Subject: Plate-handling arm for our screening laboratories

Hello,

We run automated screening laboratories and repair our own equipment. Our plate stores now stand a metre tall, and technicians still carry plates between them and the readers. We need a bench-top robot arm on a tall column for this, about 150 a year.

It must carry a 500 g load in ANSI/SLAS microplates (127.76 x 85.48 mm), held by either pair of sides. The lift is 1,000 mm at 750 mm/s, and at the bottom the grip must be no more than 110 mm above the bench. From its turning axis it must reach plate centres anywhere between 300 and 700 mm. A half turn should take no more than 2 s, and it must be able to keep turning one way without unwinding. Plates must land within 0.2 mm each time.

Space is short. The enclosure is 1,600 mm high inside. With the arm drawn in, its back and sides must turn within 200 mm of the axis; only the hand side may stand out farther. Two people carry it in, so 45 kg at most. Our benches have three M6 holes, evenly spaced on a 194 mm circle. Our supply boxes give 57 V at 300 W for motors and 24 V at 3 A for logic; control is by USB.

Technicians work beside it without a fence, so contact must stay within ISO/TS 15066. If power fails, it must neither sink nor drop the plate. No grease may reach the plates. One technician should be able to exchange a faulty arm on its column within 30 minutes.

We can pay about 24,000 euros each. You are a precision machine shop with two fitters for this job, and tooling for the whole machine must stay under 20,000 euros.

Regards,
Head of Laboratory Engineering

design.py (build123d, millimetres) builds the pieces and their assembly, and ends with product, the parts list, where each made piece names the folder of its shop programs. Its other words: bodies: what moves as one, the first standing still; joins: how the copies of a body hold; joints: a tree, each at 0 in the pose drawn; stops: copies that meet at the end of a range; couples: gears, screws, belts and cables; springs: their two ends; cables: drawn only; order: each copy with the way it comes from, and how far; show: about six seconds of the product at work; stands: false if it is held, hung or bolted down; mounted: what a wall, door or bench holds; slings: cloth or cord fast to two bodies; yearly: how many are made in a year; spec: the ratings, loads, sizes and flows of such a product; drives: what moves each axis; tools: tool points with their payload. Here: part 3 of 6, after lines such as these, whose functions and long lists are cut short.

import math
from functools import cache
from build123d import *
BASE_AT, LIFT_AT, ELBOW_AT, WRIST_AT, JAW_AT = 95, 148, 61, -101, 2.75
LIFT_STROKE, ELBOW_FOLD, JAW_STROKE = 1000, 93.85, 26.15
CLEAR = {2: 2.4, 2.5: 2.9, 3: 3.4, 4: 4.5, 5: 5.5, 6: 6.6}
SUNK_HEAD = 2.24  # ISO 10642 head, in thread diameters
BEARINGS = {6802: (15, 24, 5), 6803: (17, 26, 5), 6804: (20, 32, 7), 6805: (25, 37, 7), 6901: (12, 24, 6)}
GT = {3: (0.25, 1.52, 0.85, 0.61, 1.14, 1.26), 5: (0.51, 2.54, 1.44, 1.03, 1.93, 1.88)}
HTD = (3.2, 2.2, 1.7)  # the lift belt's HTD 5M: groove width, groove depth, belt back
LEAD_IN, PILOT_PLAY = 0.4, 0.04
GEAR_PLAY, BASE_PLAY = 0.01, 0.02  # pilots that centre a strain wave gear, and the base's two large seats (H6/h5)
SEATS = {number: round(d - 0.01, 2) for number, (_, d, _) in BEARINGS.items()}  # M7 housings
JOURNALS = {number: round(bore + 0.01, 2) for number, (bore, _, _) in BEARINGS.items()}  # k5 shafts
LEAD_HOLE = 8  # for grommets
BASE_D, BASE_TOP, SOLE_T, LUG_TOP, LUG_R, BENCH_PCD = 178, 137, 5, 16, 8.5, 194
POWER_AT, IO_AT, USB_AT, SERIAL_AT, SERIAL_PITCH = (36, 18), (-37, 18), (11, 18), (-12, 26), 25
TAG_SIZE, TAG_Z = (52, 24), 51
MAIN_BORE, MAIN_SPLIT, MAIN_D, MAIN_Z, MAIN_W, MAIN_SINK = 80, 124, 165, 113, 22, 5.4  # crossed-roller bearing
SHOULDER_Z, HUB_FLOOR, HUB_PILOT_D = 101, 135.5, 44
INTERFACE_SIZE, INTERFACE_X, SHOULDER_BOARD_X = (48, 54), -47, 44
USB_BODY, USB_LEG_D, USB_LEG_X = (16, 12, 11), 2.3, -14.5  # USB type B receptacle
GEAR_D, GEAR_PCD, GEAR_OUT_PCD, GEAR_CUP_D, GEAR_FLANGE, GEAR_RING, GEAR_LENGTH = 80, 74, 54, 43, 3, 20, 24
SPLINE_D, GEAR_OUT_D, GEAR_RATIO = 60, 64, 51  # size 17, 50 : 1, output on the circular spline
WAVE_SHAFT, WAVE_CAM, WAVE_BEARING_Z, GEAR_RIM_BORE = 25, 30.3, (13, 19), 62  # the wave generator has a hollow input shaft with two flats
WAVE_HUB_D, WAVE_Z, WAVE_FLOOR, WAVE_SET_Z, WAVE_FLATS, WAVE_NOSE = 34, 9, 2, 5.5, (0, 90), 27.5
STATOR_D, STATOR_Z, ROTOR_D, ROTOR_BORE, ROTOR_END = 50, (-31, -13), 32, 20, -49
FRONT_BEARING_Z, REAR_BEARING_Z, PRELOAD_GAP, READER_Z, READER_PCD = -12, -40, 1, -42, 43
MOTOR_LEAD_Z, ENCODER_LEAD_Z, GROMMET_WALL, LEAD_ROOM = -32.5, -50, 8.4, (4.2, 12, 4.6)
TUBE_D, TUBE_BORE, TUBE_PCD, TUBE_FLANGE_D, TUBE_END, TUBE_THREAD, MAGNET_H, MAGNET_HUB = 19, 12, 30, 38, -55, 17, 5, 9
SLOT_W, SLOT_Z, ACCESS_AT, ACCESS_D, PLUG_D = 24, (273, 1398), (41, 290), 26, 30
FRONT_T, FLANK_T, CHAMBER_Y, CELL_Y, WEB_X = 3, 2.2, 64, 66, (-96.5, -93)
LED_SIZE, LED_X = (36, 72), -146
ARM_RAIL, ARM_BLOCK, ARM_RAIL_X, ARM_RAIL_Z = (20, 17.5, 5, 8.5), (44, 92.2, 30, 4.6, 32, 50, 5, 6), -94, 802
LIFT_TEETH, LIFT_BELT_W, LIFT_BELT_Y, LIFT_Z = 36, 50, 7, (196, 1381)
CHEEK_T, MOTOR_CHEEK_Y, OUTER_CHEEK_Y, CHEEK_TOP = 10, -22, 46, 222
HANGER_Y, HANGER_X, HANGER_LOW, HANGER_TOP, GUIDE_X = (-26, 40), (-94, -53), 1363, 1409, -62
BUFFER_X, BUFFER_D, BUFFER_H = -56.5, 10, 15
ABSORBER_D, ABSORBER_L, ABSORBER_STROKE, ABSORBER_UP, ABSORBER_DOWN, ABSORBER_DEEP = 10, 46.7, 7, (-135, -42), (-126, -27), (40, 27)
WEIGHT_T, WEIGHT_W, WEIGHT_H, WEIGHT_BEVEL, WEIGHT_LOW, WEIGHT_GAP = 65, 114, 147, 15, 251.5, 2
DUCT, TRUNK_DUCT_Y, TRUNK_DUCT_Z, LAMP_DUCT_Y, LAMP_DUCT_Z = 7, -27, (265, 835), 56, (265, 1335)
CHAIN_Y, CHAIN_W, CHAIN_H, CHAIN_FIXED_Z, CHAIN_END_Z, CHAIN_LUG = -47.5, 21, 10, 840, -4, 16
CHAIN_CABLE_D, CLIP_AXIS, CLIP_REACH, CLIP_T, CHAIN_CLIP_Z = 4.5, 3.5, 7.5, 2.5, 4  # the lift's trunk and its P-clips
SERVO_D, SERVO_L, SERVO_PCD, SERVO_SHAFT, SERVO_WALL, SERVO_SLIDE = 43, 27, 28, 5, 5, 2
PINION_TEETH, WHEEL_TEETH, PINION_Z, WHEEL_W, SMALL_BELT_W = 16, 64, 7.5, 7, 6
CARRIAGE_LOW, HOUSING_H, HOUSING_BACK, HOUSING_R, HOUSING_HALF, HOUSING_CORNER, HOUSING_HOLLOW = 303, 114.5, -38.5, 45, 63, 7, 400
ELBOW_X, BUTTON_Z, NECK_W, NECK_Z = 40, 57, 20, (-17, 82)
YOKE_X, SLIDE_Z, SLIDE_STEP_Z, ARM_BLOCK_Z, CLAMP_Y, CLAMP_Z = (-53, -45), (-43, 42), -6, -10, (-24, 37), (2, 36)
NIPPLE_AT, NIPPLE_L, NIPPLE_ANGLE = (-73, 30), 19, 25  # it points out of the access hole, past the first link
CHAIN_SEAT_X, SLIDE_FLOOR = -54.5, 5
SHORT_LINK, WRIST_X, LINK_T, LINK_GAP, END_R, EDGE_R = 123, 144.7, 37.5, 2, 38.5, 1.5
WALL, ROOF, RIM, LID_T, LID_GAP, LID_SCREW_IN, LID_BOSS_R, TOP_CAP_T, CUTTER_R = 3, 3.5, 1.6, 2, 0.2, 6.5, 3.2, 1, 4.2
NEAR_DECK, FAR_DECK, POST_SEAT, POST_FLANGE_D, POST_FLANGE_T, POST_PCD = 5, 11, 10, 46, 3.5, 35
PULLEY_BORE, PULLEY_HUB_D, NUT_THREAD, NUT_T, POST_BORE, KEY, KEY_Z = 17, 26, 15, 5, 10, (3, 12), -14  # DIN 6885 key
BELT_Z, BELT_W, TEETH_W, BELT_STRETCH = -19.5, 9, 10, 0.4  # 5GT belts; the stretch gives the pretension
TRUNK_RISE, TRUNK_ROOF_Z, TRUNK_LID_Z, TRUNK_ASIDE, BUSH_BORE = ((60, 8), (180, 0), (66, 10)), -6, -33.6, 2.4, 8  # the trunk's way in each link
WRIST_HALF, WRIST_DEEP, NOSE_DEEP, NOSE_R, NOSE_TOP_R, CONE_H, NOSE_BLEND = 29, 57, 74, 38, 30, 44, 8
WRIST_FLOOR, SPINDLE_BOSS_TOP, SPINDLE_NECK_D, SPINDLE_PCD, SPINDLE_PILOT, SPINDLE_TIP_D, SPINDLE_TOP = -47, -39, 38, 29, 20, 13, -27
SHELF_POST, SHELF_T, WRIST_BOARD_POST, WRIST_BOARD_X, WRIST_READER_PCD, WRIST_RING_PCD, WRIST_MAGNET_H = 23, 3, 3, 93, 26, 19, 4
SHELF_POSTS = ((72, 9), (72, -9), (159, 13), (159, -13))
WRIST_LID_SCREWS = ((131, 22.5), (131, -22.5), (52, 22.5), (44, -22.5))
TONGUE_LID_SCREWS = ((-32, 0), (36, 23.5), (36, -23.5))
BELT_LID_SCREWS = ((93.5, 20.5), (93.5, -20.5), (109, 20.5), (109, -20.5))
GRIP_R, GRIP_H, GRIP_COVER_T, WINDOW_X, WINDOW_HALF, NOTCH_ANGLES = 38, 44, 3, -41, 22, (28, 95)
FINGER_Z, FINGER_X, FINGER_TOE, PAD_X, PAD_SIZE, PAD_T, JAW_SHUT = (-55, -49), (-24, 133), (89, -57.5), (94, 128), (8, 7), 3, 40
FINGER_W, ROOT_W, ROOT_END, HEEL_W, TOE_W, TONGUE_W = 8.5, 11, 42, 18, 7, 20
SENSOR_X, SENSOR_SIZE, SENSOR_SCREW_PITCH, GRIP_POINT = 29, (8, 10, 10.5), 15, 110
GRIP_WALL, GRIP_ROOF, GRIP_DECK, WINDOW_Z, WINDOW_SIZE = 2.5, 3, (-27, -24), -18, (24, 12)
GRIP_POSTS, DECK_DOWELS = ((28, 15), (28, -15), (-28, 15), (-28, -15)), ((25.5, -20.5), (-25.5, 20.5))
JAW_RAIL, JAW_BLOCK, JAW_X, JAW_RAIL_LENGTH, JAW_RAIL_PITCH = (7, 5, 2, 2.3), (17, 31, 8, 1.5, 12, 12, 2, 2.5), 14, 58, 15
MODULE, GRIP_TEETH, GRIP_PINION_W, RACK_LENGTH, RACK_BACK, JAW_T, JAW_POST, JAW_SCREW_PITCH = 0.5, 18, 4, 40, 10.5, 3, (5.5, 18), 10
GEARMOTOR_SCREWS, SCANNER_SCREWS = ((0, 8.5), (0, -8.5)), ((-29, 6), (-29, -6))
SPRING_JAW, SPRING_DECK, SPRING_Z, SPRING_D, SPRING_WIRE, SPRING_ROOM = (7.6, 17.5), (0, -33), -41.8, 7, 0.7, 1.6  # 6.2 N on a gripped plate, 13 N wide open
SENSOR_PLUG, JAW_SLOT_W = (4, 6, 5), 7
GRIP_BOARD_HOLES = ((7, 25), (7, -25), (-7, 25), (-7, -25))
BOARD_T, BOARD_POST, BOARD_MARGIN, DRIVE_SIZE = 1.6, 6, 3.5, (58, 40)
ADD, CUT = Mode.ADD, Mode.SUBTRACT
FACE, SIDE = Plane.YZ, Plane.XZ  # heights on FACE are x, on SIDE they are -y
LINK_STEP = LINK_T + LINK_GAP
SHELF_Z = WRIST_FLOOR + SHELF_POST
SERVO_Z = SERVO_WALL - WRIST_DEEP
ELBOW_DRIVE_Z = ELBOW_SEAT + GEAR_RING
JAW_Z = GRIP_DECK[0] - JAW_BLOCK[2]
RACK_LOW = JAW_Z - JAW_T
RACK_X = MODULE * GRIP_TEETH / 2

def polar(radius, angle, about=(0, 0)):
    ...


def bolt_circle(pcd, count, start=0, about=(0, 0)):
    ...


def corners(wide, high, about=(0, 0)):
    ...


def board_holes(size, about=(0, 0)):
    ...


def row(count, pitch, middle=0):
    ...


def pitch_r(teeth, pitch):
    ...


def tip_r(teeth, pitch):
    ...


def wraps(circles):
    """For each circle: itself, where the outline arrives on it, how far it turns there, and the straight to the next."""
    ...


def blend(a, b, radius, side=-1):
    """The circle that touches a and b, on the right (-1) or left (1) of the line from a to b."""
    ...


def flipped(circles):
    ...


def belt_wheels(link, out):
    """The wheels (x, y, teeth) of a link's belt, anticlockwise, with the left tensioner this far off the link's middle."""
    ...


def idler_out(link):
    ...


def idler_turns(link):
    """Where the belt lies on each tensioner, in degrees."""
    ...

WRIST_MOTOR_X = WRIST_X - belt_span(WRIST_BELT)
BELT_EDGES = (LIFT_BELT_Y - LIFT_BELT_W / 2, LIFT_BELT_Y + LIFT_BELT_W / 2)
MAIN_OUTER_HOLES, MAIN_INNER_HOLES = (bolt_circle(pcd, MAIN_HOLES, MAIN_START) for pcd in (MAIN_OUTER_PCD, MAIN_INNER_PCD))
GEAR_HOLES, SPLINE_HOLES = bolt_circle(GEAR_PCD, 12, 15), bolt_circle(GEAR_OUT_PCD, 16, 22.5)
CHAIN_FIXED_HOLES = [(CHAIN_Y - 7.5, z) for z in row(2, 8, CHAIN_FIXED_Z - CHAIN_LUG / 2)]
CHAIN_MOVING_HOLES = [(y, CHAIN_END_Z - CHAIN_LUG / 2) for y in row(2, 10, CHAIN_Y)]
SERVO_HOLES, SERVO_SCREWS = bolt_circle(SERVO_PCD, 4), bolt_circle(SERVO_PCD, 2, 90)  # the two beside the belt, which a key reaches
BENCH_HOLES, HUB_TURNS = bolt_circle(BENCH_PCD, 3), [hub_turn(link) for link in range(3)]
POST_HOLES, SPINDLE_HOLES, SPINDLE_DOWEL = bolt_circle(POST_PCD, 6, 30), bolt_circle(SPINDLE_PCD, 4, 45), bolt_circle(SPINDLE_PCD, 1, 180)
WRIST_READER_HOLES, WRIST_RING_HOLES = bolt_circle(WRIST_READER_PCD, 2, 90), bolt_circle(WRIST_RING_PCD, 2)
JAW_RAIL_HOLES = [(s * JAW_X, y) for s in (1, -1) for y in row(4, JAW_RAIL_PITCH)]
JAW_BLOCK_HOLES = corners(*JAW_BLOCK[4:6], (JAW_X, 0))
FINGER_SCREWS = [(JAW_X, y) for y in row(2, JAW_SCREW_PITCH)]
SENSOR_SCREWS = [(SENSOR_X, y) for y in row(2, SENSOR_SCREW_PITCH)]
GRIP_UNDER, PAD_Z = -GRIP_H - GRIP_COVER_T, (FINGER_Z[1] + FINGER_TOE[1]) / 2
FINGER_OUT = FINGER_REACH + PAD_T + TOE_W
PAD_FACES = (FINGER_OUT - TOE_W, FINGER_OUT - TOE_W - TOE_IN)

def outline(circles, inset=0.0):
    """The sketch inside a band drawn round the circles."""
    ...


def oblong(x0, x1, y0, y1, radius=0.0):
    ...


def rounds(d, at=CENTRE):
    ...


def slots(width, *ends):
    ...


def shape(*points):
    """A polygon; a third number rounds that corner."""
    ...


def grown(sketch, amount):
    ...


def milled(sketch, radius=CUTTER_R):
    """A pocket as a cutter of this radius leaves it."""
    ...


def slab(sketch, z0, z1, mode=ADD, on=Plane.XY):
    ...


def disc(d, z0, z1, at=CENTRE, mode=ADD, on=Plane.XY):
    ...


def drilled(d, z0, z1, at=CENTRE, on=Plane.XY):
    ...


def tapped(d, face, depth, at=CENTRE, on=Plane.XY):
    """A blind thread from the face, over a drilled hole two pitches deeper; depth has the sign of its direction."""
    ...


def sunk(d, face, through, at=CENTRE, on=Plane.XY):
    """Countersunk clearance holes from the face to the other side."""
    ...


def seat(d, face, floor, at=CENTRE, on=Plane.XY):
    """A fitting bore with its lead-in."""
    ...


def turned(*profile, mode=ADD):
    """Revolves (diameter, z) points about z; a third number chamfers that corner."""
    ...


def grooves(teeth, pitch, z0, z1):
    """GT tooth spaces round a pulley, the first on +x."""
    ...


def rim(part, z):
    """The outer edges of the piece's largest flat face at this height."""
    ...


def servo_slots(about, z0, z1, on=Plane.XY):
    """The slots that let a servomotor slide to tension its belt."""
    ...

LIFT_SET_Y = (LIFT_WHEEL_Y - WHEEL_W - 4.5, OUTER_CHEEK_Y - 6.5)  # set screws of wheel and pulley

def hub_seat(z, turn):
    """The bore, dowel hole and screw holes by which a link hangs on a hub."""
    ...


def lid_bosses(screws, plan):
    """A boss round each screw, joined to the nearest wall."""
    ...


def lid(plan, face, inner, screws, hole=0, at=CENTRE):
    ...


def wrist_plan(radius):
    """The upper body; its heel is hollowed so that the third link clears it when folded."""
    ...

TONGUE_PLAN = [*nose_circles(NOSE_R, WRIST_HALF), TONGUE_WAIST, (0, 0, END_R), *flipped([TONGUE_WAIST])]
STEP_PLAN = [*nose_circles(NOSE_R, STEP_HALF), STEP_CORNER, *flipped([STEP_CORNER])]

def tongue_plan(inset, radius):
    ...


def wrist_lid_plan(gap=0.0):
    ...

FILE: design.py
def make_wrist_link():
    axis, motor, top = [(WRIST_X, 0)], (WRIST_MOTOR_X, 0), outline(wrist_plan(NOSE_TOP_R))
    levels = [CONE_H * k / 8 for k in range(9)]
    nose = [Pos(0, 0, -z) * outline(wrist_plan(NOSE_TOP_R + (NOSE_R - NOSE_TOP_R) * z / CONE_H)) for z in levels]
    _, bore, width = BEARINGS[6803]
    with BuildPart() as part:
        loft(nose)
        slab(outline(TONGUE_PLAN), -CONE_H, -WRIST_DEEP)
        slab(outline(TONGUE_PLAN) & oblong(-BASE_D, 80, -BASE_D, BASE_D), -LINK_STEP, -CONE_H)
        slab(outline(STEP_PLAN), -WRIST_DEEP, -NOSE_DEEP)
        slab(wrist_lid_plan(), 0, -LID_T, CUT)
        room = milled(grown(top, -WALL) - lid_bosses(WRIST_LID_SCREWS, top), 5.2)
        slab(room, -LID_T, SPINDLE_BOSS_TOP, CUT)
        boss = rounds(bore + 5, axis) + slots(2 * LID_BOSS_R, *((axis[0], screw) for screw in WRIST_LID_SCREWS[:2]))
        slab(milled(room - boss, 5.1), SPINDLE_BOSS_TOP, WRIST_FLOOR, CUT)
        slab(slots(SERVO_D + 2, ((motor[0] - SERVO_SLIDE / 2, 0), (motor[0] + SERVO_SLIDE / 2, 0))), WRIST_FLOOR, SERVO_Z, CUT)
        slab(tongue_plan(RIM, 5.5), LID_T - WRIST_DEEP, -WRIST_DEEP, CUT)
        slab(milled(tongue_plan(WALL, 4.5) - lid_bosses(TONGUE_LID_SCREWS, outline(TONGUE_PLAN))), -LINK_STEP - NEAR_DECK, -WRIST_DEEP, CUT)
        slab(outline(STEP_PLAN, RIM), LID_T - NOSE_DEEP, -NOSE_DEEP, CUT)
        slab(milled(outline(STEP_PLAN, WALL) - lid_bosses(BELT_LID_SCREWS, outline(STEP_PLAN))), -WRIST_DEEP, -NOSE_DEEP, CUT)
        hub_seat(-LINK_STEP, HUB_TURNS[2])
        servo_slots(motor, SERVO_Z, -WRIST_DEEP)
        drilled(bore - 2.5, SPINDLE_BOSS_TOP, -WRIST_DEEP, axis)
        seat(SEATS[6803], SPINDLE_BOSS_TOP, SPINDLE_BOSS_TOP - width, axis)
        seat(SEATS[6803], -WRIST_DEEP, width - WRIST_DEEP, axis)
        tapped(2.5, -LID_T, -5.5, WRIST_LID_SCREWS)
        tapped(2.5, LID_T - WRIST_DEEP, 5.5, TONGUE_LID_SCREWS)
        tapped(2.5, LID_T - NOSE_DEEP, 5.5, BELT_LID_SCREWS)
        tapped(3, WRIST_FLOOR, -6, SHELF_POSTS)
    return part.part


def make_wrist_lid():
    return lid(wrist_lid_plan(LID_GAP), 0, -LID_T, WRIST_LID_SCREWS)


def make_tongue_lid():
    return lid(tongue_plan(RIM + LID_GAP, 5.5 - LID_GAP), -WRIST_DEEP, LID_T - WRIST_DEEP, TONGUE_LID_SCREWS)


def make_belt_lid():
    return lid(outline(STEP_PLAN, RIM + LID_GAP), -NOSE_DEEP, LID_T - NOSE_DEEP, BELT_LID_SCREWS, SPINDLE_NECK_D + 1, [(WRIST_X, 0)])


def make_wrist_shelf():  # carries the wrist's drive board, encoder reader and slip ring
    z, posts = (SHELF_Z, SHELF_Z + SHELF_T), board_holes(DRIVE_SIZE, (WRIST_BOARD_X, 0))
    beside = lambda points: [(WRIST_X + x, y) for x, y in points]
    with BuildPart() as part:
        slab(outline([*((*p, 4) for p in posts), (*SHELF_POSTS[3], 4.5), (*SHELF_POSTS[2], 4.5)]) - rounds(2 * LID_BOSS_R + 2, WRIST_LID_SCREWS[:2]), *z)
        sunk(3, z[1], z[0], SHELF_POSTS)
        drilled(2.5, *z, posts)
        drilled(2, *z, beside([*WRIST_READER_HOLES, *WRIST_RING_HOLES]))
        drilled(13, *z, [(WRIST_X, 0)])
    return part.part


GRIPPER_Z = -NOSE_DEEP - LINK_GAP


def make_wrist_spindle():  # in one piece with its 3GT wheel; thread M15 x 1
    journal, tips, pilot = JOURNALS[6803], 2 * tip_r(WHEEL_TEETH, 3), SPINDLE_PILOT - PILOT_PLAY
    high, nut, relief, magnet = SERVO_Z - PINION_Z, SPINDLE_BOSS_TOP, NUT_THREAD - 1.4, SPINDLE_TOP - WRIST_MAGNET_H
    with BuildPart() as part:
        turned((8, GRIPPER_Z - 2, 1.5), (pilot, GRIPPER_Z - 2, LEAD_IN), (pilot, GRIPPER_Z), (SPINDLE_NECK_D, GRIPPER_Z, 0.3), (SPINDLE_NECK_D, high - WHEEL_W),
               (tips, high - WHEEL_W), (tips, high), (19.8, high), (19.8, -WRIST_DEEP), (journal, -WRIST_DEEP), (journal, nut - 1.6, 0.3), (relief, nut - 1.6),
               (relief, nut + 0.4), (NUT_THREAD, nut + 0.4), (NUT_THREAD, magnet, 0.5), (SPINDLE_TIP_D, magnet), (SPINDLE_TIP_D, SPINDLE_TOP, 0.3), (8, SPINDLE_TOP))
        grooves(WHEEL_TEETH, 3, high, high - WHEEL_W)
        tapped(3, GRIPPER_Z, 6.5, SPINDLE_HOLES)
        drilled(3, GRIPPER_Z, GRIPPER_Z + 5.5, SPINDLE_DOWEL)
        slab(oblong(-10, 10, -1.6, 1.6), SPINDLE_TOP, SPINDLE_TOP - 3, CUT)
    return part.part


SPACER_Z = (BEARINGS[6803][2] - WRIST_DEEP, SPINDLE_BOSS_TOP - BEARINGS[6803][2])


def make_spindle_spacer():  # the lock nut clamps both inner rings through it
    with BuildPart() as part:
        turned((17.1, SPACER_Z[0], 0.2), (19.8, SPACER_Z[0]), (19.8, SPACER_Z[1]), (17.1, SPACER_Z[1], 0.2))
    return part.part


# ======== Gripper

GRIP_BODY, WINDOW_CORNER = (0, 0, GRIP_R), (WINDOW_X + 5, WINDOW_HALF - 5, 5)
GRIP_PLAN = [GRIP_BODY, blend(GRIP_BODY, WINDOW_CORNER, -8), WINDOW_CORNER, *flipped([blend(GRIP_BODY, WINDOW_CORNER, -8), WINDOW_CORNER])]


def window_plan(margin, radius):
    return oblong(-WINDOW_SIZE[0] / 2 + margin, WINDOW_SIZE[0] / 2 - margin, WINDOW_Z - WINDOW_SIZE[1] / 2 + margin, WINDOW_Z + WINDOW_SIZE[1] / 2 - margin, radius)


def make_gripper_housing():
    room = rounds(2 * (GRIP_R - GRIP_WALL)) + oblong(WINDOW_X + GRIP_WALL, 0, -11, 11)
    bosses = slots(7.6, *((p, (1.3 * p[0], p[1])) for p in GRIP_POSTS)) + slots(4.6, *((p, (1.2 * p[0], 1.2 * p[1])) for p in DECK_DOWELS))
    with BuildPart() as part:
        slab(outline(GRIP_PLAN), 0, -GRIP_H)
        fillet(rim(part, 0), EDGE_R)
        fillet(rim(part, -GRIP_H), 1)
        slab(milled(room), GRIP_DECK[1], -GRIP_H, CUT)
        drilled(9, GRIP_DECK[1], -GRIP_H, corners(39.6, 50.4))  # clear the corners of the jaws' blocks
        slab(milled((room - bosses).faces().sort_by(SortBy.AREA)[-1]), -GRIP_ROOF, GRIP_DECK[1], CUT)
        slab(slots(9, ((5, 0), (15, 0))), -GRIP_ROOF, 1 - GRIP_ROOF, CUT)  # the trunk's way over the gearmotor
        seat(SPINDLE_PILOT, 0, -GRIP_ROOF)
        drilled(3.02, 0, -GRIP_ROOF, SPINDLE_DOWEL)
        drilled(CLEAR[3], 0, -GRIP_ROOF, SPINDLE_HOLES)
        tapped(2.5, GRIP_DECK[1], 7, GRIP_POSTS)
        drilled(2, GRIP_DECK[1], GRIP_DECK[1] + 3.5, DECK_DOWELS)
        slab(slots(4.4, *((polar(GRIP_R - 6, a), polar(GRIP_R + 4, a)) for a in NOTCH_ANGLES)), -GRIP_H, 4 - GRIP_H, CUT)  # notches in the rim
        slab(window_plan(0, 3), WINDOW_X, WINDOW_X + 1, CUT, FACE)  # barcode window
        slab(window_plan(2.5, 2.2), WINDOW_X, WINDOW_X + 5, CUT, FACE)
    return part.part


def make_reader_window():
    with BuildPart() as part:
        slab(window_plan(0.2, 2.8), WINDOW_X, WINDOW_X + 1, on=FACE)
    return part.part


def make_gripper_deck():
    anchors = [SPRING_DECK, (-SPRING_DECK[0], -SPRING_DECK[1])]
    with BuildPart() as part:
        disc(2 * (GRIP_R - GRIP_WALL) - 0.4, *GRIP_DECK)
        drilled(8.1, *GRIP_DECK)
        drilled(CLEAR[2.5], *GRIP_DECK, GRIP_POSTS)
        drilled(2.05, *GRIP_DECK, DECK_DOWELS)
        drilled(2, *GRIP_DECK, [*JAW_RAIL_HOLES, *anchors])
        drilled(2.5, *GRIP_DECK, GRIP_BOARD_HOLES)
        sunk(2, *GRIP_DECK, [*GEARMOTOR_SCREWS, *SCANNER_SCREWS])
        slab(slots(4, ((SENSOR_X, 0), (GRIP_R, 0))), *GRIP_DECK, CUT)  # the plate sensor's lead is laid in it
    return part.part


def make_gripper_cover():
    under, run, (long, wide, _) = GRIP_UNDER, (JAW_STROKE + JAW_POST[1]) / 2 + 0.05, SENSOR_PLUG
    with BuildPart() as part:
        slab(outline(GRIP_PLAN, 0.6), -GRIP_H, under)
        chamfer(rim(part, under), 1.5)
        for x in (JAW_X, -JAW_X):
            slab(oblong(x - JAW_SLOT_W / 2, x + JAW_SLOT_W / 2, -run, run, 2.2), -GRIP_H, under, CUT)
        slab(oblong(-11, 11, -32, 32, 4.5), -GRIP_H, -GRIP_H - SPRING_ROOM, CUT)  # for the springs
        sunk(2.5, under, -GRIP_H, GRIP_POSTS)
        slab(Pos(SENSOR_X, 0) * oblong(-long / 2 - 0.5, long / 2 + 0.5, -wide / 2 - 0.5, wide / 2 + 0.5, 2.2), -GRIP_H, under, CUT)  # for the plate sensor's plug
        drilled(2, -GRIP_H, under, SENSOR_SCREWS)
    return part.part


RACK_GAPS, BACKLASH = row(23, math.pi * MODULE), 0.04


def make_jaw():  # a plate on the bearing block, with a rack on its inner edge and the post that carries a finger
    slope, end, edge = math.tan(math.radians(20)), RACK_LENGTH / 2, JAW_X + 9
    half = lambda depth: math.pi * MODULE / 4 + BACKLASH / 2 - depth * slope
    gap = [(RACK_X + depth, s * half(depth)) for depth, s in ((-1.1 * MODULE, 1), (1.25 * MODULE, 1), (1.25 * MODULE, -1), (-1.1 * MODULE, -1))]
    side = [(RACK_X - MODULE, end), (RACK_BACK, end, 1.5), (JAW_X, 10, 6), (edge, 10, 2)]
    with BuildPart() as part:
        slab(shape(*side, *((p[0], -p[1], *p[2:]) for p in reversed(side))), JAW_Z, RACK_LOW)
        slab(Pos(JAW_X, 0) * oblong(-JAW_POST[0] / 2, JAW_POST[0] / 2, -JAW_POST[1] / 2, JAW_POST[1] / 2, 2), RACK_LOW, FINGER_Z[1] - 1.5)
        slab(Sketch([Pos(0, y) * shape(*gap).face() for y in RACK_GAPS]), JAW_Z, RACK_LOW, CUT)
        sunk(2, RACK_LOW, JAW_Z, JAW_BLOCK_HOLES)
        drilled(2, RACK_LOW, JAW_Z, [SPRING_JAW])
        tapped(3, FINGER_Z[1] - 1.5, 6.5, FINGER_SCREWS)
    return part.part


def make_gripper_pinion():  # on the gearmotor's 3 mm D shaft
    base, root, tip = RACK_X * math.cos(math.radians(20)), RACK_X - 1.25 * MODULE, RACK_X + MODULE
    involute = lambda r: math.degrees(math.tan(math.acos(base / r)) - math.acos(base / r)) if r > base else 0
    half = lambda r: math.degrees((math.pi * MODULE / 2 - BACKLASH) / (2 * RACK_X)) + involute(RACK_X) - involute(r)
    with BuildPart() as part:
        with BuildSketch(Plane.XY.offset(RACK_LOW)):
            with BuildLine():
                for angle in (360 * k / GRIP_TEETH for k in range(GRIP_TEETH)):
                    flanks = [[polar(r, angle + s * half(r)) for r in (root, base, RACK_X + 0.1, tip)] for s in (-1, 1)]
                    for flank in flanks:
                        Line(*flank[:2])
                        ThreePointArc(*flank[1:])
                    RadiusArc(flanks[0][-1], flanks[1][-1], -tip)
                    RadiusArc(flanks[1][0], polar(root, angle + 360 / GRIP_TEETH - half(root)), -root)
            make_face()
        extrude(amount=GRIP_PINION_W, dir=(0, 0, 1))
        slab(rounds(3.04) & oblong(-2, 1.02, -2, 2), RACK_LOW, RACK_LOW + GRIP_PINION_W, CUT)
    return part.part


def finger(side):
    """Side-grip finger for an ANSI/SLAS microplate; y = 0 is the middle of its jaw, which lies on the gripper's +x (1) or -x (-1) side."""
    (tail, tip), toe, middle, end = FINGER_X, FINGER_TOE[0], sum(PAD_X) / 2, -JAW_POST[1] / 2
    heel, root, shank = (FINGER_OUT - wide for wide in (HEEL_W, ROOT_W, FINGER_W))
    near, far = side * JAW_X - TONGUE_W / 2, side * JAW_X + TONGUE_W / 2
    tongue = [(near, end, 2), (far, end, 2)]
    back = [(tail, heel, 2), (near, heel, 4), *tongue, (far, root, 4)] if side > 0 else [*tongue, (far, heel, 4), (-tail, heel, 2), (-tail, root, 4)]
    front = [(ROOT_END, root), (ROOT_END + 5, shank, 8), (toe - 5, shank), (toe - 2, PAD_FACES[0], 4), (middle - 6, PAD_FACES[0]), (middle + 6, PAD_FACES[1]), (tip, PAD_FACES[1])]
    plan = shape(*((p[0], side * p[1], *p[2:]) for p in [(tail, FINGER_OUT, 2), *back, *front, (tip, FINGER_OUT, 4)]))
    with BuildPart() as part:
        slab(plan, *FINGER_Z)
        slab(plan & oblong(toe, tip, -BASE_D, BASE_D), FINGER_Z[0], FINGER_TOE[1])
        slab(oblong(side * JAW_X - JAW_POST[0] / 2 - 0.03, side * JAW_X + JAW_POST[0] / 2 + 0.03, side * (end - 5), side * (1 - end), 2), FINGER_Z[1], FINGER_Z[1] - 1.5, CUT)
        sunk(3, FINGER_Z[0], FINGER_Z[1], [(side * x, y) for x, y in FINGER_SCREWS])
    return part.part


def make_left_finger():
    return finger(1)


def make_right_finger():
    return finger(-1)


def make_finger_pad():  # soft silicone, 30 Shore A, which gives more than the finger splays
    with BuildPart() as part:
        slab(oblong(-PAD_SIZE[0] / 2, PAD_SIZE[0] / 2, -PAD_SIZE[1] / 2, PAD_SIZE[1] / 2, 1), 0, PAD_T)
    return part.part


# ======== Circuit boards, bare

GRIP_BOARD_PLAN, GRIP_BOARD_BORE = [(*p, 8) for p in corners(29, 44)], 24


def board(size):
    with BuildPart() as part:
        slab(oblong(-size[0] / 2, size[0] / 2, -size[1] / 2, size[1] / 2, 2), 0, BOARD_T)
        drilled(2.7, 0, BOARD_T, board_holes(size))
    return part.part


def make_drive_board():
    return board(DRIVE_SIZE)


def make_interface_board():
    with BuildPart() as part:
        add(board(INTERFACE_SIZE))
        drilled(USB_LEG_D, 0, BOARD_T, [(USB_LEG_X, y) for y in row(2, USB_BODY[1], USB_AT[0])])
    return part.part


def make_lamp_board():
    return board(LED_SIZE)

def make_gripper_board():
    with BuildPart() as part:
        slab(outline(GRIP_BOARD_PLAN), 0, BOARD_T)
        drilled(GRIP_BOARD_BORE, 0, BOARD_T)
        drilled(2.7, 0, BOARD_T, GRIP_BOARD_HOLES)
    return part.part


# ======== Bought parts, to their catalogue sizes

# head diameter, head height and key size by thread
CAP_HEAD = {2: (3.8, 2, 1.5), 2.5: (4.5, 2.5, 2), 3: (5.5, 3, 2.5), 4: (7, 4, 3), 5: (8.5, 5, 4), 6: (10, 6, 5), 8: (13, 8, 6)}  # ISO 4762
BUTTON_HEAD = {2.5: (4.7, 1.4, 1.5), 3: (5.7, 1.65, 2), 4: (7.6, 2.2, 2.5), 5: (9.5, 2.75, 3), 6: (10.5, 3.3, 4)}  # ISO 7380
SUNK_KEY = {2: 1.3, 2.5: 1.5, 3: 2, 4: 2.5, 5: 3}  # ISO 10642


def hexagon(across):
    with BuildSketch() as sketch:
        RegularPolygon(across / 2, 6, major_radius=False)
    return sketch.sketch


def fastener(d, length, head, key, top, socket):
    with BuildPart() as part:
        turned((0, -length), (d, -length, 0.1 * d), *head, (0, top))
        slab(hexagon(key), top, top - socket, CUT)
    return part.part


@cache
def cap_screw(d, length):
    across, high, key = CAP_HEAD[d]
    return fastener(d, length, [(d, 0), (across, 0), (across, high, 0.1 * high)], key, high, 0.55 * high)


@cache
def button_screw(d, length):
    across, high, key = BUTTON_HEAD[d]
    return fastener(d, length, [(d, 0), (across, 0), (across, 0.15 * high), (0.9 * across, 0.4 * high), (1.25 * key, high)], key, high, 0.6 * high)


@cache
def sunk_screw(d, length):
    return fastener(d, length, [(d, (d - SUNK_HEAD * d) / 2), (SUNK_HEAD * d, 0)], SUNK_KEY[d], 0, 0.4 * d)


@cache
def set_screw(d, length):
    return fastener(d, length, [(d, 0)], d / 2, 0, 0.39 * length)


@cache
def dowel(d, length):
    with BuildPart() as part:
        turned((0, 0), (d, 0, 0.1 * d), (d, length, 0.1 * d), (0, length))
    return part.part


@cache
def sleeve(bore, d, z0, z1):
    with BuildPart() as part:
        turned((bore, z0), (d, z0), (d, z1), (bore, z1))
    return part.part


@cache
def hex_nut(d, across, high):
    with BuildPart() as part:
        slab(hexagon(across), 0, high)
        drilled(d, 0, high)
    return part.part


@cache
def standoff(d, length, stud):
    with BuildPart() as part:
        slab(hexagon(d + 2), 0, length)
        disc(d, 0, -stud)
        drilled(d, length, max(1, length - 8))
    return part.part


@cache
def lock_nut(thread, d):
    with BuildPart() as part:
        turned((thread, 0), (thread + 3.7, 0), (thread + 3.7, 0.5), (d, 0.5, 0.3), (d, NUT_T, 0.5), (thread, NUT_T))
        with BuildSketch():
            with PolarLocations(d / 2, 4, 45):
                Rectangle(4, 4)
        extrude(amount=NUT_T, mode=CUT)
    return part.part


def inner_ring_d(number):
    bore, d, _ = BEARINGS[number]
    return bore + 0.32 * (d - bore)


RACE_DEEP, RACE_HALF = 0.6, 1.2


@cache
def inner_ring(number):
    bore, _, width = BEARINGS[number]
    land, middle = inner_ring_d(number), width / 2
    with BuildPart() as part:
        turned((bore, 0), (land, 0), (land, middle - RACE_HALF), (land - 2 * RACE_DEEP, middle), (land, middle + RACE_HALF), (land, width), (bore, width))
    return part.part


@cache
def outer_ring(number):
    bore, d, width = BEARINGS[number]
    shield, race, middle = inner_ring_d(number) + 0.1, d - 0.32 * (d - bore), width / 2
    with BuildPart() as part:
        turned((shield, 0.3), (race, 0.3), (race, 0), (d, 0), (d, width), (race, width), (race, width - 0.3), (shield, width - 0.3),
               (shield, middle + RACE_HALF), (shield - 2 * RACE_DEEP, middle), (shield, middle - RACE_HALF))
    return part.part


def main_bearing_ring(outer):
    low, high, middle = MAIN_Z, MAIN_Z + MAIN_W, MAIN_Z + MAIN_W / 2
    split = MAIN_SPLIT + (0.06 if outer else 0)
    holes, face, way = (MAIN_OUTER_HOLES, high, -1) if outer else (MAIN_INNER_HOLES, low, 1)
    side = MAIN_D if outer else MAIN_BORE
    with BuildPart() as part:
        turned((side, low, 0.5), (split, low), (split, middle - 4), (split + 8, middle), (split, middle + 4), (split, high), (side, high, 0.5))
        drilled(CLEAR[5], low, high, holes)
        drilled(9.5, face, face + way * MAIN_SINK, holes)
    return part.part


def flexspline(with_bearing):
    """The hat-shaped flexspline, alone or with the outer ring of the gearbox's own crossed-roller bearing; only its rim is thick."""
    bore, end, ring = GEAR_CUP_D - 1.8, GEAR_LENGTH - 2, GEAR_OUT_D + 0.06
    race = [(GEAR_D, GEAR_RING), (ring, GEAR_RING), (ring, 15), (ring + 4, 13), (ring, 11), (ring, GEAR_FLANGE)] if with_bearing else [(GEAR_D, GEAR_FLANGE)]
    with BuildPart() as part:
        turned((bore, 0), (GEAR_D, 0), *race, (GEAR_RIM_BORE, GEAR_FLANGE), (GEAR_RIM_BORE, 0.9), (GEAR_CUP_D, 0.9), (GEAR_CUP_D, end), (bore, end))
        drilled(CLEAR[3], 0, GEAR_RING, GEAR_HOLES)
    return part.part


def circular_spline(with_bearing):
    bore, top = GEAR_CUP_D + 0.2, GEAR_LENGTH
    rim_ = [(bore, 4), (GEAR_OUT_D, 4), (GEAR_OUT_D, 11), (GEAR_OUT_D + 4, 13), (GEAR_OUT_D, 15), (GEAR_OUT_D, top)]
    plain = [(bore, top - 10), (SPLINE_D - GEAR_PLAY, top - 10), (SPLINE_D - GEAR_PLAY, top, LEAD_IN)]
    with BuildPart() as part:
        turned(*(rim_ if with_bearing else plain), (bore, top))
        drilled(3, top, top - 10, SPLINE_HOLES)
    return part.part


@cache
def wave_generator():
    """The cam with its flexible bearing, in one piece with the hollow shaft; the shaft's nose runs in a seal."""
    shaft, bearing, (low, high), end = WAVE_SHAFT - GEAR_PLAY, GEAR_CUP_D - 1.9, WAVE_BEARING_Z, WAVE_FLOOR + 0.5
    with BuildPart() as part:
        turned((ROTOR_BORE, end), (shaft, end, 0.3), (shaft, WAVE_Z), (28, WAVE_Z), (28, low - 1), (WAVE_CAM, low - 1), (WAVE_CAM, low), (bearing, low), (bearing, high),
               (WAVE_CAM, high), (WAVE_CAM, high + 1), (shaft, high + 1), (shaft, WAVE_NOSE, LEAD_IN), (ROTOR_BORE, WAVE_NOSE))
        for angle in WAVE_FLATS:
            slab(oblong(-5, 5, WAVE_SET_Z - 2, WAVE_SET_Z + 2), WAVE_SHAFT / 2 - 0.5, WAVE_SHAFT, CUT, FACE.rotated((0, 0, angle)))
    return part.part


@cache
def stator():
    low, high = STATOR_Z
    with BuildPart() as part:
        turned((35, low), (47, low), (47, low + 3), (STATOR_D, low + 3), (STATOR_D, high), (ROTOR_D + 0.6, high), (ROTOR_D + 0.6, low + 3), (35, low + 3))
    return part.part


@cache
def rotor():
    bore, low, high = BEARINGS[6805][0] + 0.04, REAR_BEARING_Z + BEARINGS[6805][2], FRONT_BEARING_Z
    with BuildPart() as part:
        turned((bore, low), (28.5, low), (28.5, STATOR_Z[0] + 3), (ROTOR_D, STATOR_Z[0] + 3), (ROTOR_D, STATOR_Z[1]), (28.5, STATOR_Z[1]), (28.5, high), (bore, high))
    return part.part


@cache
def rotor_magnet():
    bore, face = BEARINGS[6805][0], READER_Z - 3
    with BuildPart() as part:
        turned((bore + 0.2, REAR_BEARING_Z), (28.5, REAR_BEARING_Z), (28.5, face), (37, face), (37, ROTOR_END), (bore, ROTOR_END), (bore, READER_Z), (bore + 0.2, READER_Z))
    return part.part


def output_magnet():
    with BuildPart() as part:
        turned((TUBE_THREAD, 0), (22, 0), (22, 1), (37, 1), (37, MAGNET_H), (TUBE_D, MAGNET_H), (TUBE_D, MAGNET_HUB), (TUBE_THREAD, MAGNET_HUB))
    return part.part


@cache
def shaft_seal(shaft, d, width):
    """Its back is on z = 0, and its lip points up, at the grease."""
    with BuildPart() as part:
        turned((shaft + 0.8, 0), (d + 0.04, 0), (d + 0.04, width), (d - 1.2, width), (d - 1.2, 1), (shaft + 2.4, 1), (shaft + 2.4, width - 0.5),
               (shaft + 0.8, width - 0.5), (shaft - 0.2, width - 1.2))
    return part.part


@cache
def o_ring(bore, cord, deep):
    """In a groove whose floor is on z = 0."""
    with BuildPart() as part:
        Torus((bore + cord) / 2, cord / 2)
    return Pos(0, 0, deep / 2) * part.part


@cache
def reader(bore, d, pcd):
    with BuildPart() as part:
        turned((bore, 0), (d, 0), (d, 2.5), (bore, 2.5))
        drilled(2.2, 0, 2.5, bolt_circle(pcd, 2, 90))
    return part.part


def slip_ring(d, length, flange, holes, screw, stub):
    """A capsule slip ring's stator; z = 0 is the face of its flange, and the capsule lies above."""
    with BuildPart() as part:
        turned((stub + 0.1, 0), (flange, 0), (flange, 2), (d, 2), (d, length), (0, length), (0, 8), (stub + 2.1, 8), (stub + 2.1, 5), (stub + 0.1, 5))
        drilled(CLEAR[screw], 0, 2, holes)
    return part.part


def slip_rotor(stub, reach, tab):
    with BuildPart() as part:
        turned((0, -reach), (stub, -reach), (stub, 5.05), (stub + 2, 5.05), (stub + 2, 7.95), (0, 7.95))
        slab(oblong(-tab / 2, tab / 2, -1.55, 1.55), -reach, 2.5 - reach)
    return part.part


@cache
def servo_case():
    with BuildPart() as part:
        turned((SERVO_SHAFT + 0.05, -1.5), (16, -1.5), (16, 0), (SERVO_D, 0, 0.5), (SERVO_D, SERVO_L, 1), (0, SERVO_L), (0, 9), (12.1, 9), (12.1, 3), (SERVO_SHAFT + 0.05, 3))
        drilled(3, 0, 5, SERVO_HOLES)
    return part.part


PINION_HUB_Z = -PINION_Z - WHEEL_W - 2.7


@cache
def servo_shaft():
    with BuildPart() as part:
        turned((0, PINION_HUB_Z - 2), (SERVO_SHAFT, PINION_HUB_Z - 2), (SERVO_SHAFT, 3.05), (12, 3.05), (12, 8.95), (0, 8.95))
        slab(oblong(2, 3, -3, 3), PINION_HUB_Z - 2, -PINION_Z, CUT)
    return part.part


@cache
def pinion():
    tips, top, low = 2 * tip_r(PINION_TEETH, 3), -PINION_Z, -PINION_Z - WHEEL_W
    with BuildPart() as part:
        turned((SERVO_SHAFT, top + 0.7), (16.6, top + 0.7), (16.6, top), (tips, top), (tips, low), (16.6, low), (16.6, PINION_HUB_Z - 2), (SERVO_SHAFT, PINION_HUB_Z - 2))
        grooves(PINION_TEETH, 3, top, low)
        drilled(3, 0, 9, [(0, PINION_HUB_Z)], FACE)
    return part.part


def lift_pulley(driving):
    """Flanged HTD 5M pulley; its z is the column's y. The driving one has a hub with a set screw, the other runs on its own bearings."""
    tips, low, high = 2 * tip_r(LIFT_TEETH, 5), BELT_EDGES[0] - 1, BELT_EDGES[1] + 1
    rims = [(61, low - 1.5), (61, low), (tips, low), (tips, high), (61, high), (61, high + 1.5)]
    with BuildPart() as part:
        if driving:
            turned((12.03, MOTOR_CHEEK_Y), (15.5, MOTOR_CHEEK_Y), (15.5, low - 1.5), *rims, (30, high + 1.5), (30, OUTER_CHEEK_Y - 0.5), (15.5, OUTER_CHEEK_Y - 0.5),
                   (15.5, OUTER_CHEEK_Y), (12.03, OUTER_CHEEK_Y))
            drilled(4, 0, 16, [(0, LIFT_SET_Y[1])], FACE)
        else:
            turned((18.06, low - 1.5), *rims, (18.06, high + 1.5), (18.06, high - 5), (24.06, high - 5), (24.06, low + 5), (18.06, low + 5))
        with BuildSketch() as spaces:
            with PolarLocations(tips / 2 - HTD[1] + 0.75 * HTD[0], LIFT_TEETH):
                SlotOverall(1.5 * HTD[0], HTD[0])
        slab(spaces.sketch, low, high, CUT)
    return part.part


def idler_sleeve():
    low, high, ends = BELT_EDGES[0] + 4.05, BELT_EDGES[1] - 4.05, (HANGER_Y[0] + CHEEK_T / 2, HANGER_Y[1] - CHEEK_T / 2)
    with BuildPart() as part:
        turned((12.03, ends[0]), (18, ends[0]), (18, low), (24, low), (24, high), (18, high), (18, ends[1]), (12.03, ends[1]))
    return part.part


def belt_section(pitch, htd):
    """Points (across, deep) on the arcs of a belt's tooth, and the thickness of its back."""
    if htd:
        return [(0.2 - HTD[0] / 2, 0), (0, HTD[1] - 0.25), (HTD[0] / 2 - 0.2, 0)], HTD[2]
    _, flank, floor, offset, depth, back = GT[pitch]
    centre = (-offset, depth - floor - math.sqrt((flank - floor) ** 2 - offset ** 2))
    root, crest = math.degrees(math.asin(-centre[1] / flank)), math.degrees(math.acos(offset / (flank - floor)))
    side = [polar(flank, angle, centre) for angle in (root, (root + crest) / 2, crest)]
    return [*((-across, deep) for across, deep in side), (0, depth), *side[::-1]], back


def timing_belt(wheels, pitch, width, htd=False):
    """A GT or HTD belt round wheels (x, y, teeth, angle of a tooth space), anticlockwise, about z = 0."""
    tooth, back = belt_section(pitch, htd)
    circles = [(x, y, tip_r(teeth, pitch)) for x, y, teeth, _ in wheels]
    steps, meshed = list(wraps(circles)), []
    for (circle, start, turn, _), (_, _, teeth, phase) in zip(steps, wheels):
        first = (phase - start) % (360 / teeth)
        meshed.append([start + a for a in (first + 360 * k / teeth for k in range(teeth)) if a <= turn])
    places = []  # each tooth's root and outward direction
    for k, (circle, start, turn, (leave, arrive)) in enumerate(steps):
        after = (k + 1) % len(steps)
        places += [(polar(circle[2], a, circle), a) for a in meshed[k]]
        before = math.radians(start + turn - meshed[k][-1]) * pitch_r(wheels[k][2], pitch)
        run = math.dist(leave, arrive)
        gap = before + run + math.radians(meshed[after][0] - steps[after][1]) * pitch_r(wheels[after][2], pitch)
        count = round(gap / pitch)
        places += [(polar(gap * n / count - before, start + turn + 90, leave), start + turn) for n in range(1, count)]
    all_teeth, inside = [[polar(across, out + 90, polar(-deep, out, root)) for across, deep in tooth] for root, out in places], []
    for points, following in zip(all_teeth, [*all_teeth[1:], all_teeth[0]]):
        inside += [Edge.make_three_point_arc(*points[k:k + 3]) for k in range(0, len(points) - 1, 2)]
        inside.append(Edge.make_line(points[-1], following[0]))
    with BuildPart() as part:
        slab(Sketch([Face(outline(circles, -back).face().outer_wire(), [Wire(inside)])]), -width / 2, width / 2)
    return part.part


def arm_belt(link):
    turns = (ELBOW_AT, -2 * ELBOW_AT, 2 * ELBOW_AT, -ELBOW_AT)  # of each link's forerunner, as seen from that link
    right, left = idler_turns(link)
    phases = (turns[link], right, HUB_TURNS[link] - turns[link + 1], left)
    return timing_belt([(*wheel, phase) for wheel, phase in zip(belt_wheels(link, idler_out(link)), phases)], 5, BELT_W)


def rail_section(rail, play=0.0):
    half, high = rail[0] / 2 + play, rail[1] + play
    side = [(half, 0), (half, 0.5 * rail[1] + play), (half - rail[0] / 10, 0.65 * rail[1]), (half, 0.8 * rail[1] - play), (half, high)]
    return shape(*side, *((-x, y) for x, y in reversed(side)))


def guide_rail(rail, length, holes):
    """Along y, with its foot on z = 0."""
    with BuildPart() as part:
        slab(rail_section(rail), -length / 2, length / 2, on=SIDE)
        drilled(CLEAR[rail[2]], 0, rail[1], [(0, y) for y in holes])
        drilled(CAP_HEAD[rail[2]][0] + 0.5, rail[1], rail[1] - rail[3], [(0, y) for y in holes])
    return part.part


def guide_block(rail, block, nipple=None):
    wide, long, high, air, across, along, screw, deep = block
    with BuildPart() as part:
        slab(oblong(-wide / 2, wide / 2, air, high) - rail_section(rail, 0.03), -long / 2, long / 2, on=SIDE)
        drilled(screw, high, high - deep, corners(across, along))
        if nipple == "side":  # on an extension that brings it level with the access hole when the lift is down
            up, out, level = NIPPLE_AT[0] - ARM_RAIL_X, NIPPLE_AT[1], ACCESS_AT[1] - CARRIAGE_LOW - ARM_BLOCK_Z
            disc(7, wide / 2, out + 4, [(6 - long / 2, up)], on=FACE)
            disc(6, long / 2 - 6, -level - 4, [(out, up)], on=SIDE)
            disc(5, 0, NIPPLE_L, on=Plane((out, level, up), z_dir=(math.sin(math.radians(NIPPLE_ANGLE)), 0, math.cos(math.radians(NIPPLE_ANGLE)))))
        if nipple == "end":
            disc(5, long / 2, long / 2 + 9, [(0, high - 7)], on=SIDE)
            disc(4, high - 7, high - 1, [(0, -long / 2 - 6)])
    return part.part


CHAIN_X = (WEB_X[1] + CHAIN_H / 2, CHAIN_SEAT_X + CHAIN_H / 2)
CHAIN_LOOP_Z = CARRIAGE_LOW - 29 + LIFT_AT / 2


def cable_chain():
    middle, bend, moving = sum(CHAIN_X) / 2, (CHAIN_X[1] - CHAIN_X[0]) / 2, CARRIAGE_LOW + LIFT_AT + CHAIN_END_Z

    def run(high, short):
        band = slots(2 * bend + high, ((middle, CHAIN_LOOP_Z), (middle, 2 * CHAIN_FIXED_Z))) - slots(2 * bend - high, ((middle, CHAIN_LOOP_Z), (middle, 2 * CHAIN_FIXED_Z)))
        return band & shape((2 * middle, 0), (0, 0), (0, moving - short), (middle, moving - short), (middle, CHAIN_FIXED_Z - short), (2 * middle, CHAIN_FIXED_Z - short))

    y = [-CHAIN_Y + s * CHAIN_W / 2 for s in (-1, 1)]
    with BuildPart() as part:
        slab(run(CHAIN_H, 0), *y, on=SIDE)
        slab(run(CHAIN_H - 3, 0), y[0] + 2, y[1] - 2, CUT, SIDE)
        slab(oblong(-y[1], -y[1] + 6.5, CHAIN_FIXED_Z - CHAIN_LUG, CHAIN_FIXED_Z), WEB_X[1], WEB_X[1] + CHAIN_H, on=FACE)
        drilled(3, WEB_X[1], WEB_X[1] + CHAIN_H, CHAIN_FIXED_HOLES, FACE)
        slab(oblong(-y[1] + 2, -y[0] - 2, moving - CHAIN_LUG, moving), CHAIN_SEAT_X + 1.5, CHAIN_SEAT_X + CHAIN_H, CUT, FACE)
        drilled(CLEAR[3], CHAIN_SEAT_X, CHAIN_SEAT_X + 1.5, [(across, z - CHAIN_END_Z + moving) for across, z in CHAIN_MOVING_HOLES], FACE)
        for x, end in ((WEB_X[1], CHAIN_FIXED_Z), (CHAIN_SEAT_X, moving)):
            for z in range(round(CHAIN_LOOP_Z) + 10, round(end) - 2 * CHAIN_LUG, 20):
                slab(oblong(-y[1] + 2, -y[0] - 2, z, z + 10), x + CHAIN_H / 2, x + CHAIN_H, CUT, FACE)
    return part.part


@cache
def shock_absorber():
    """z = 0 is the tip of its rod, which points up."""
    with BuildPart() as part:
        turned((0, 0), (3, 0), (3, -ABSORBER_STROKE), (ABSORBER_D, -ABSORBER_STROKE, 0.5), (ABSORBER_D, -ABSORBER_STROKE - ABSORBER_L, 0.5), (0, -ABSORBER_STROKE - ABSORBER_L))
    return part.part


def buffer():
    with BuildPart() as part:
        turned((0, -7), (4, -7), (4, 0), (BUFFER_D, 0), (BUFFER_D, BUFFER_H, 1), (0, BUFFER_H))
    return part.part


@cache
def grommet():
    """z = 0 is the underside of its collar; its barb catches behind the wall."""
    wall = GROMMET_WALL
    with BuildPart() as part:
        turned((6.4, 1, 0.3), (LEAD_HOLE + 2.5, 1, 0.3), (LEAD_HOLE + 2.5, 0), (LEAD_HOLE, 0), (LEAD_HOLE, -wall), (LEAD_HOLE + 0.8, -wall),
               (LEAD_HOLE - 0.4, -wall - 1), (6.4, -wall - 1))
    return part.part


def cable_duct(z0, z1):
    """Slit on +x, where it springs open to take its cable."""
    inside = DUCT / 2 - 0.8
    with BuildPart() as part:
        slab(oblong(-DUCT / 2, DUCT / 2, -DUCT / 2, DUCT / 2) - oblong(-inside, inside, -inside, inside) - oblong(0, DUCT, -0.8, 0.8), z0, z1)
    return part.part


@cache
def post_bush():
    """z = 0 is the post's lower end."""
    with BuildPart() as part:
        turned((BUSH_BORE, -1, 0.6), (13, -1, 0.2), (13, 0), (POST_BORE + 0.04, 0), (POST_BORE + 0.04, 7, 0.3), (BUSH_BORE, 7, 0.3))
    return part.part


@cache
def cable_clip():
    """It hangs from z = 0, and the cable runs along x."""
    middle = TRUNK_ROOF_Z + ROOF
    with BuildPart() as part:
        slab(oblong(-4, 4, -4, 4, 1), 0, -0.8)
        slab(oblong(-2.5, 2.5, -0.8, middle - 2.4) - rounds(3.1, [(0, middle)]) - oblong(-0.6, 0.6, middle, middle - 3), -2, 2, on=FACE)
    return part.part


@cache
def p_clip():
    """Its seat is on z = 0, the cable runs along y, and its screw stands on +x."""
    loop = [(0, CLIP_AXIS)]
    with BuildPart() as part:
        slab(rounds(2 * CLIP_AXIS, loop) + oblong(0, CLIP_REACH + 4, 0, CLIP_T) - rounds(CHAIN_CABLE_D, loop), -4, 4, on=SIDE)
        drilled(CLEAR[3], 0, CLIP_T, [(CLIP_REACH, 0)])
    return part.part


def access_plug():
    with BuildPart() as part:
        turned((0, 1.2), (PLUG_D, 1.2, 0.6), (PLUG_D, 0), (ACCESS_D - 0.1, 0), (ACCESS_D - 0.1, -FRONT_T), (ACCESS_D + 0.7, -FRONT_T), (ACCESS_D - 0.6, -FRONT_T - 1.2),
               (ACCESS_D - 2.5, -FRONT_T - 1.2), (ACCESS_D - 2.5, 0), (0, 0))
    return part.part


def round_socket(thread, out, pins):
    with BuildPart() as part:
        turned((0, -12), (thread, -12), (thread, 0), (thread, out, 0.5), (thread - 3, out), (thread - 3, 5), (0, 5))
        slab(hexagon(thread + 2), 0, 3)
        disc(1, 5, out - 2, bolt_circle(thread / 2, pins))
    return part.part


def serial_socket():
    with BuildPart() as part:
        slab(oblong(-15.4, 15.4, -6.2, 6.2, 1), 0, -1)
        disc(5.5, -1, -6, [(x, 0) for x in row(2, SERIAL_PITCH)])
        slab(oblong(-9, 9, -5, 5, 2), -1, -10)
        slab(shape((-8.8, 4, 2), (-7.4, -4, 2), (7.4, -4, 2), (8.8, 4, 2)), 0, 6)
        drilled(1.1, 6, 2, [*((x, 1.4) for x in row(5, 2.77)), *((x, -1.4) for x in row(4, 2.77))])
        drilled(3, 0, -6, [(x, 0) for x in row(2, SERIAL_PITCH)])
    return part.part


def usb_socket():
    deep, wide, high = USB_BODY
    with BuildPart() as part:
        slab(oblong(0, deep, -wide / 2, wide / 2), 0, high)
        slab(oblong(-4.2, 4.2, 1.6, 9.4, 0.6) - oblong(-2.8, 2.8, 3.9, 7.1), 0, 8.5, CUT, FACE)
    return part.part


def rating_plate():
    with BuildPart() as part:
        slab((rounds(BASE_D + 0.6) - rounds(BASE_D)) & oblong(-BASE_D, 0, -TAG_SIZE[0] / 2, TAG_SIZE[0] / 2), TAG_Z - TAG_SIZE[1] / 2, TAG_Z + TAG_SIZE[1] / 2)
    return part.part


def teach_button():
    with BuildPart() as part:
        turned((0, -9.5), (12, -9.5), (12, 0), (16, 0), (16, 1.8, 0.8), (10.5, 1.8), (10.5, 1.3), (10, 1.3), (10, 2.4, 0.3), (0, 2.4))
    return part.part


@cache
def parallel_key():
    half = (KEY[1] - KEY[0]) / 2
    with BuildPart() as part:
        slab(slots(KEY[0], ((0, KEY_Z - half), (0, KEY_Z + half))), PULLEY_BORE / 2 - 1.8, PULLEY_BORE / 2 + 1.2, on=FACE)
    return part.part


def gearmotor_case():
    with BuildPart() as part:
        turned((3.05, -2), (8, -2), (8, 0), (22, 0), (22, 18, 0.5), (0, 18), (0, 6), (7.1, 6), (7.1, 2), (3.05, 2))
        drilled(2, 0, 4, GEARMOTOR_SCREWS)
    return part.part


def gearmotor_shaft():
    end = RACK_LOW - GRIP_DECK[1]
    with BuildPart() as part:
        turned((0, end), (3, end), (3, 2.05), (7, 2.05), (7, 5.95), (0, 5.95))
        slab(oblong(1, 2, -2, 2), end, end + GRIP_PINION_W, CUT)
    return part.part


def barcode_reader():
    with BuildPart() as part:
        slab(oblong(-35, -23.5, -10.5, 10.5, 1.5), GRIP_DECK[1], GRIP_DECK[1] + 11.5)
        slab(window_plan(4, 1), -35, -34, CUT, FACE)
        drilled(2, GRIP_DECK[1], GRIP_DECK[1] + 4, SCANNER_SCREWS)
    return part.part


def plate_sensor():
    """Under the gripper's cover; its two lenses look forward between the fingers, level with the pads, at the near edge of a gripped plate."""
    (long, wide, high), front = SENSOR_SIZE, SENSOR_X + SENSOR_SIZE[0] / 2
    with BuildPart() as part:
        slab(oblong(front - long, front, -wide / 2, wide / 2, 0.5), GRIP_UNDER, GRIP_UNDER - high)
        slab(oblong(front - long, front, -wide, wide, 2), GRIP_UNDER, GRIP_UNDER - 2)
        slab(Pos(SENSOR_X, 0) * oblong(-SENSOR_PLUG[0] / 2, SENSOR_PLUG[0] / 2, -SENSOR_PLUG[1] / 2, SENSOR_PLUG[1] / 2, 1.5), GRIP_UNDER, GRIP_UNDER + SENSOR_PLUG[2])
        drilled(CLEAR[2], GRIP_UNDER, GRIP_UNDER - 2, SENSOR_SCREWS)
        drilled(3, front, front - 0.5, [(y, PAD_Z) for y in row(2, 4.5)], FACE)
    return part.part


@cache
def spring_post(length):
    """Stud M2, with a groove for a spring's loop at this height."""
    with BuildPart() as part:
        turned((0, -2.4), (2, -2.4), (2, 0), (3.5, 0), (3.5, length - 0.7), (2, length - 0.7), (2, length + 0.7), (3.2, length + 0.7), (3.2, length + 1.7), (0, length + 1.7))
    return part.part


JAW_Y = JAW_AT - JAW_STROKE / 2
SPRING_END = (SPRING_JAW[0], SPRING_JAW[1] + JAW_Y)
SPRING_FITTED = math.dist(SPRING_DECK, SPRING_END)


@cache
def jaw_spring():
    """Along z from loop to loop."""
    inside, half, loop = SPRING_D - 2 * SPRING_WIRE, SPRING_WIRE / 2, SPRING_D / 2
    with BuildPart() as part:
        turned((inside, loop), (SPRING_D, loop), (SPRING_D, SPRING_FITTED - loop), (inside, SPRING_FITTED - loop))
        for z, way in ((0, 1), (SPRING_FITTED, -1)):
            slab(rounds(2 + 2 * SPRING_WIRE, [(0, z)]) - rounds(2, [(0, z)]), -half, half, on=SIDE)
            near, far = z + way * (1 + half), z + way * (loop + SPRING_WIRE)
            slab(shape((-half, near), (half, near), (loop - 0.1, far), (inside / 2 - 0.1, far)), -half, half, on=SIDE)
    return part.part


# ======== Where things stand

BASE = Rot(0, 0, BASE_AT)
COLUMN = Pos(0, 0, 0)
SHOULDER_DRIVE = BASE * Pos(0, 0, SHOULDER_Z)
CARRIAGE = Pos(0, 0, CARRIAGE_LOW + LIFT_AT)
WEIGHT = Pos(0, 0, WEIGHT_LOW + LIFT_STROKE - LIFT_AT)
ELBOW_DRIVE = CARRIAGE * Pos(ELBOW_X, 0, ELBOW_DRIVE_Z) * Rot(180, 0, 0)
ELBOW = CARRIAGE * Pos(ELBOW_X, 0, -LINK_GAP)
LINK_1 = ELBOW * Rot(0, 0, -ELBOW_AT)
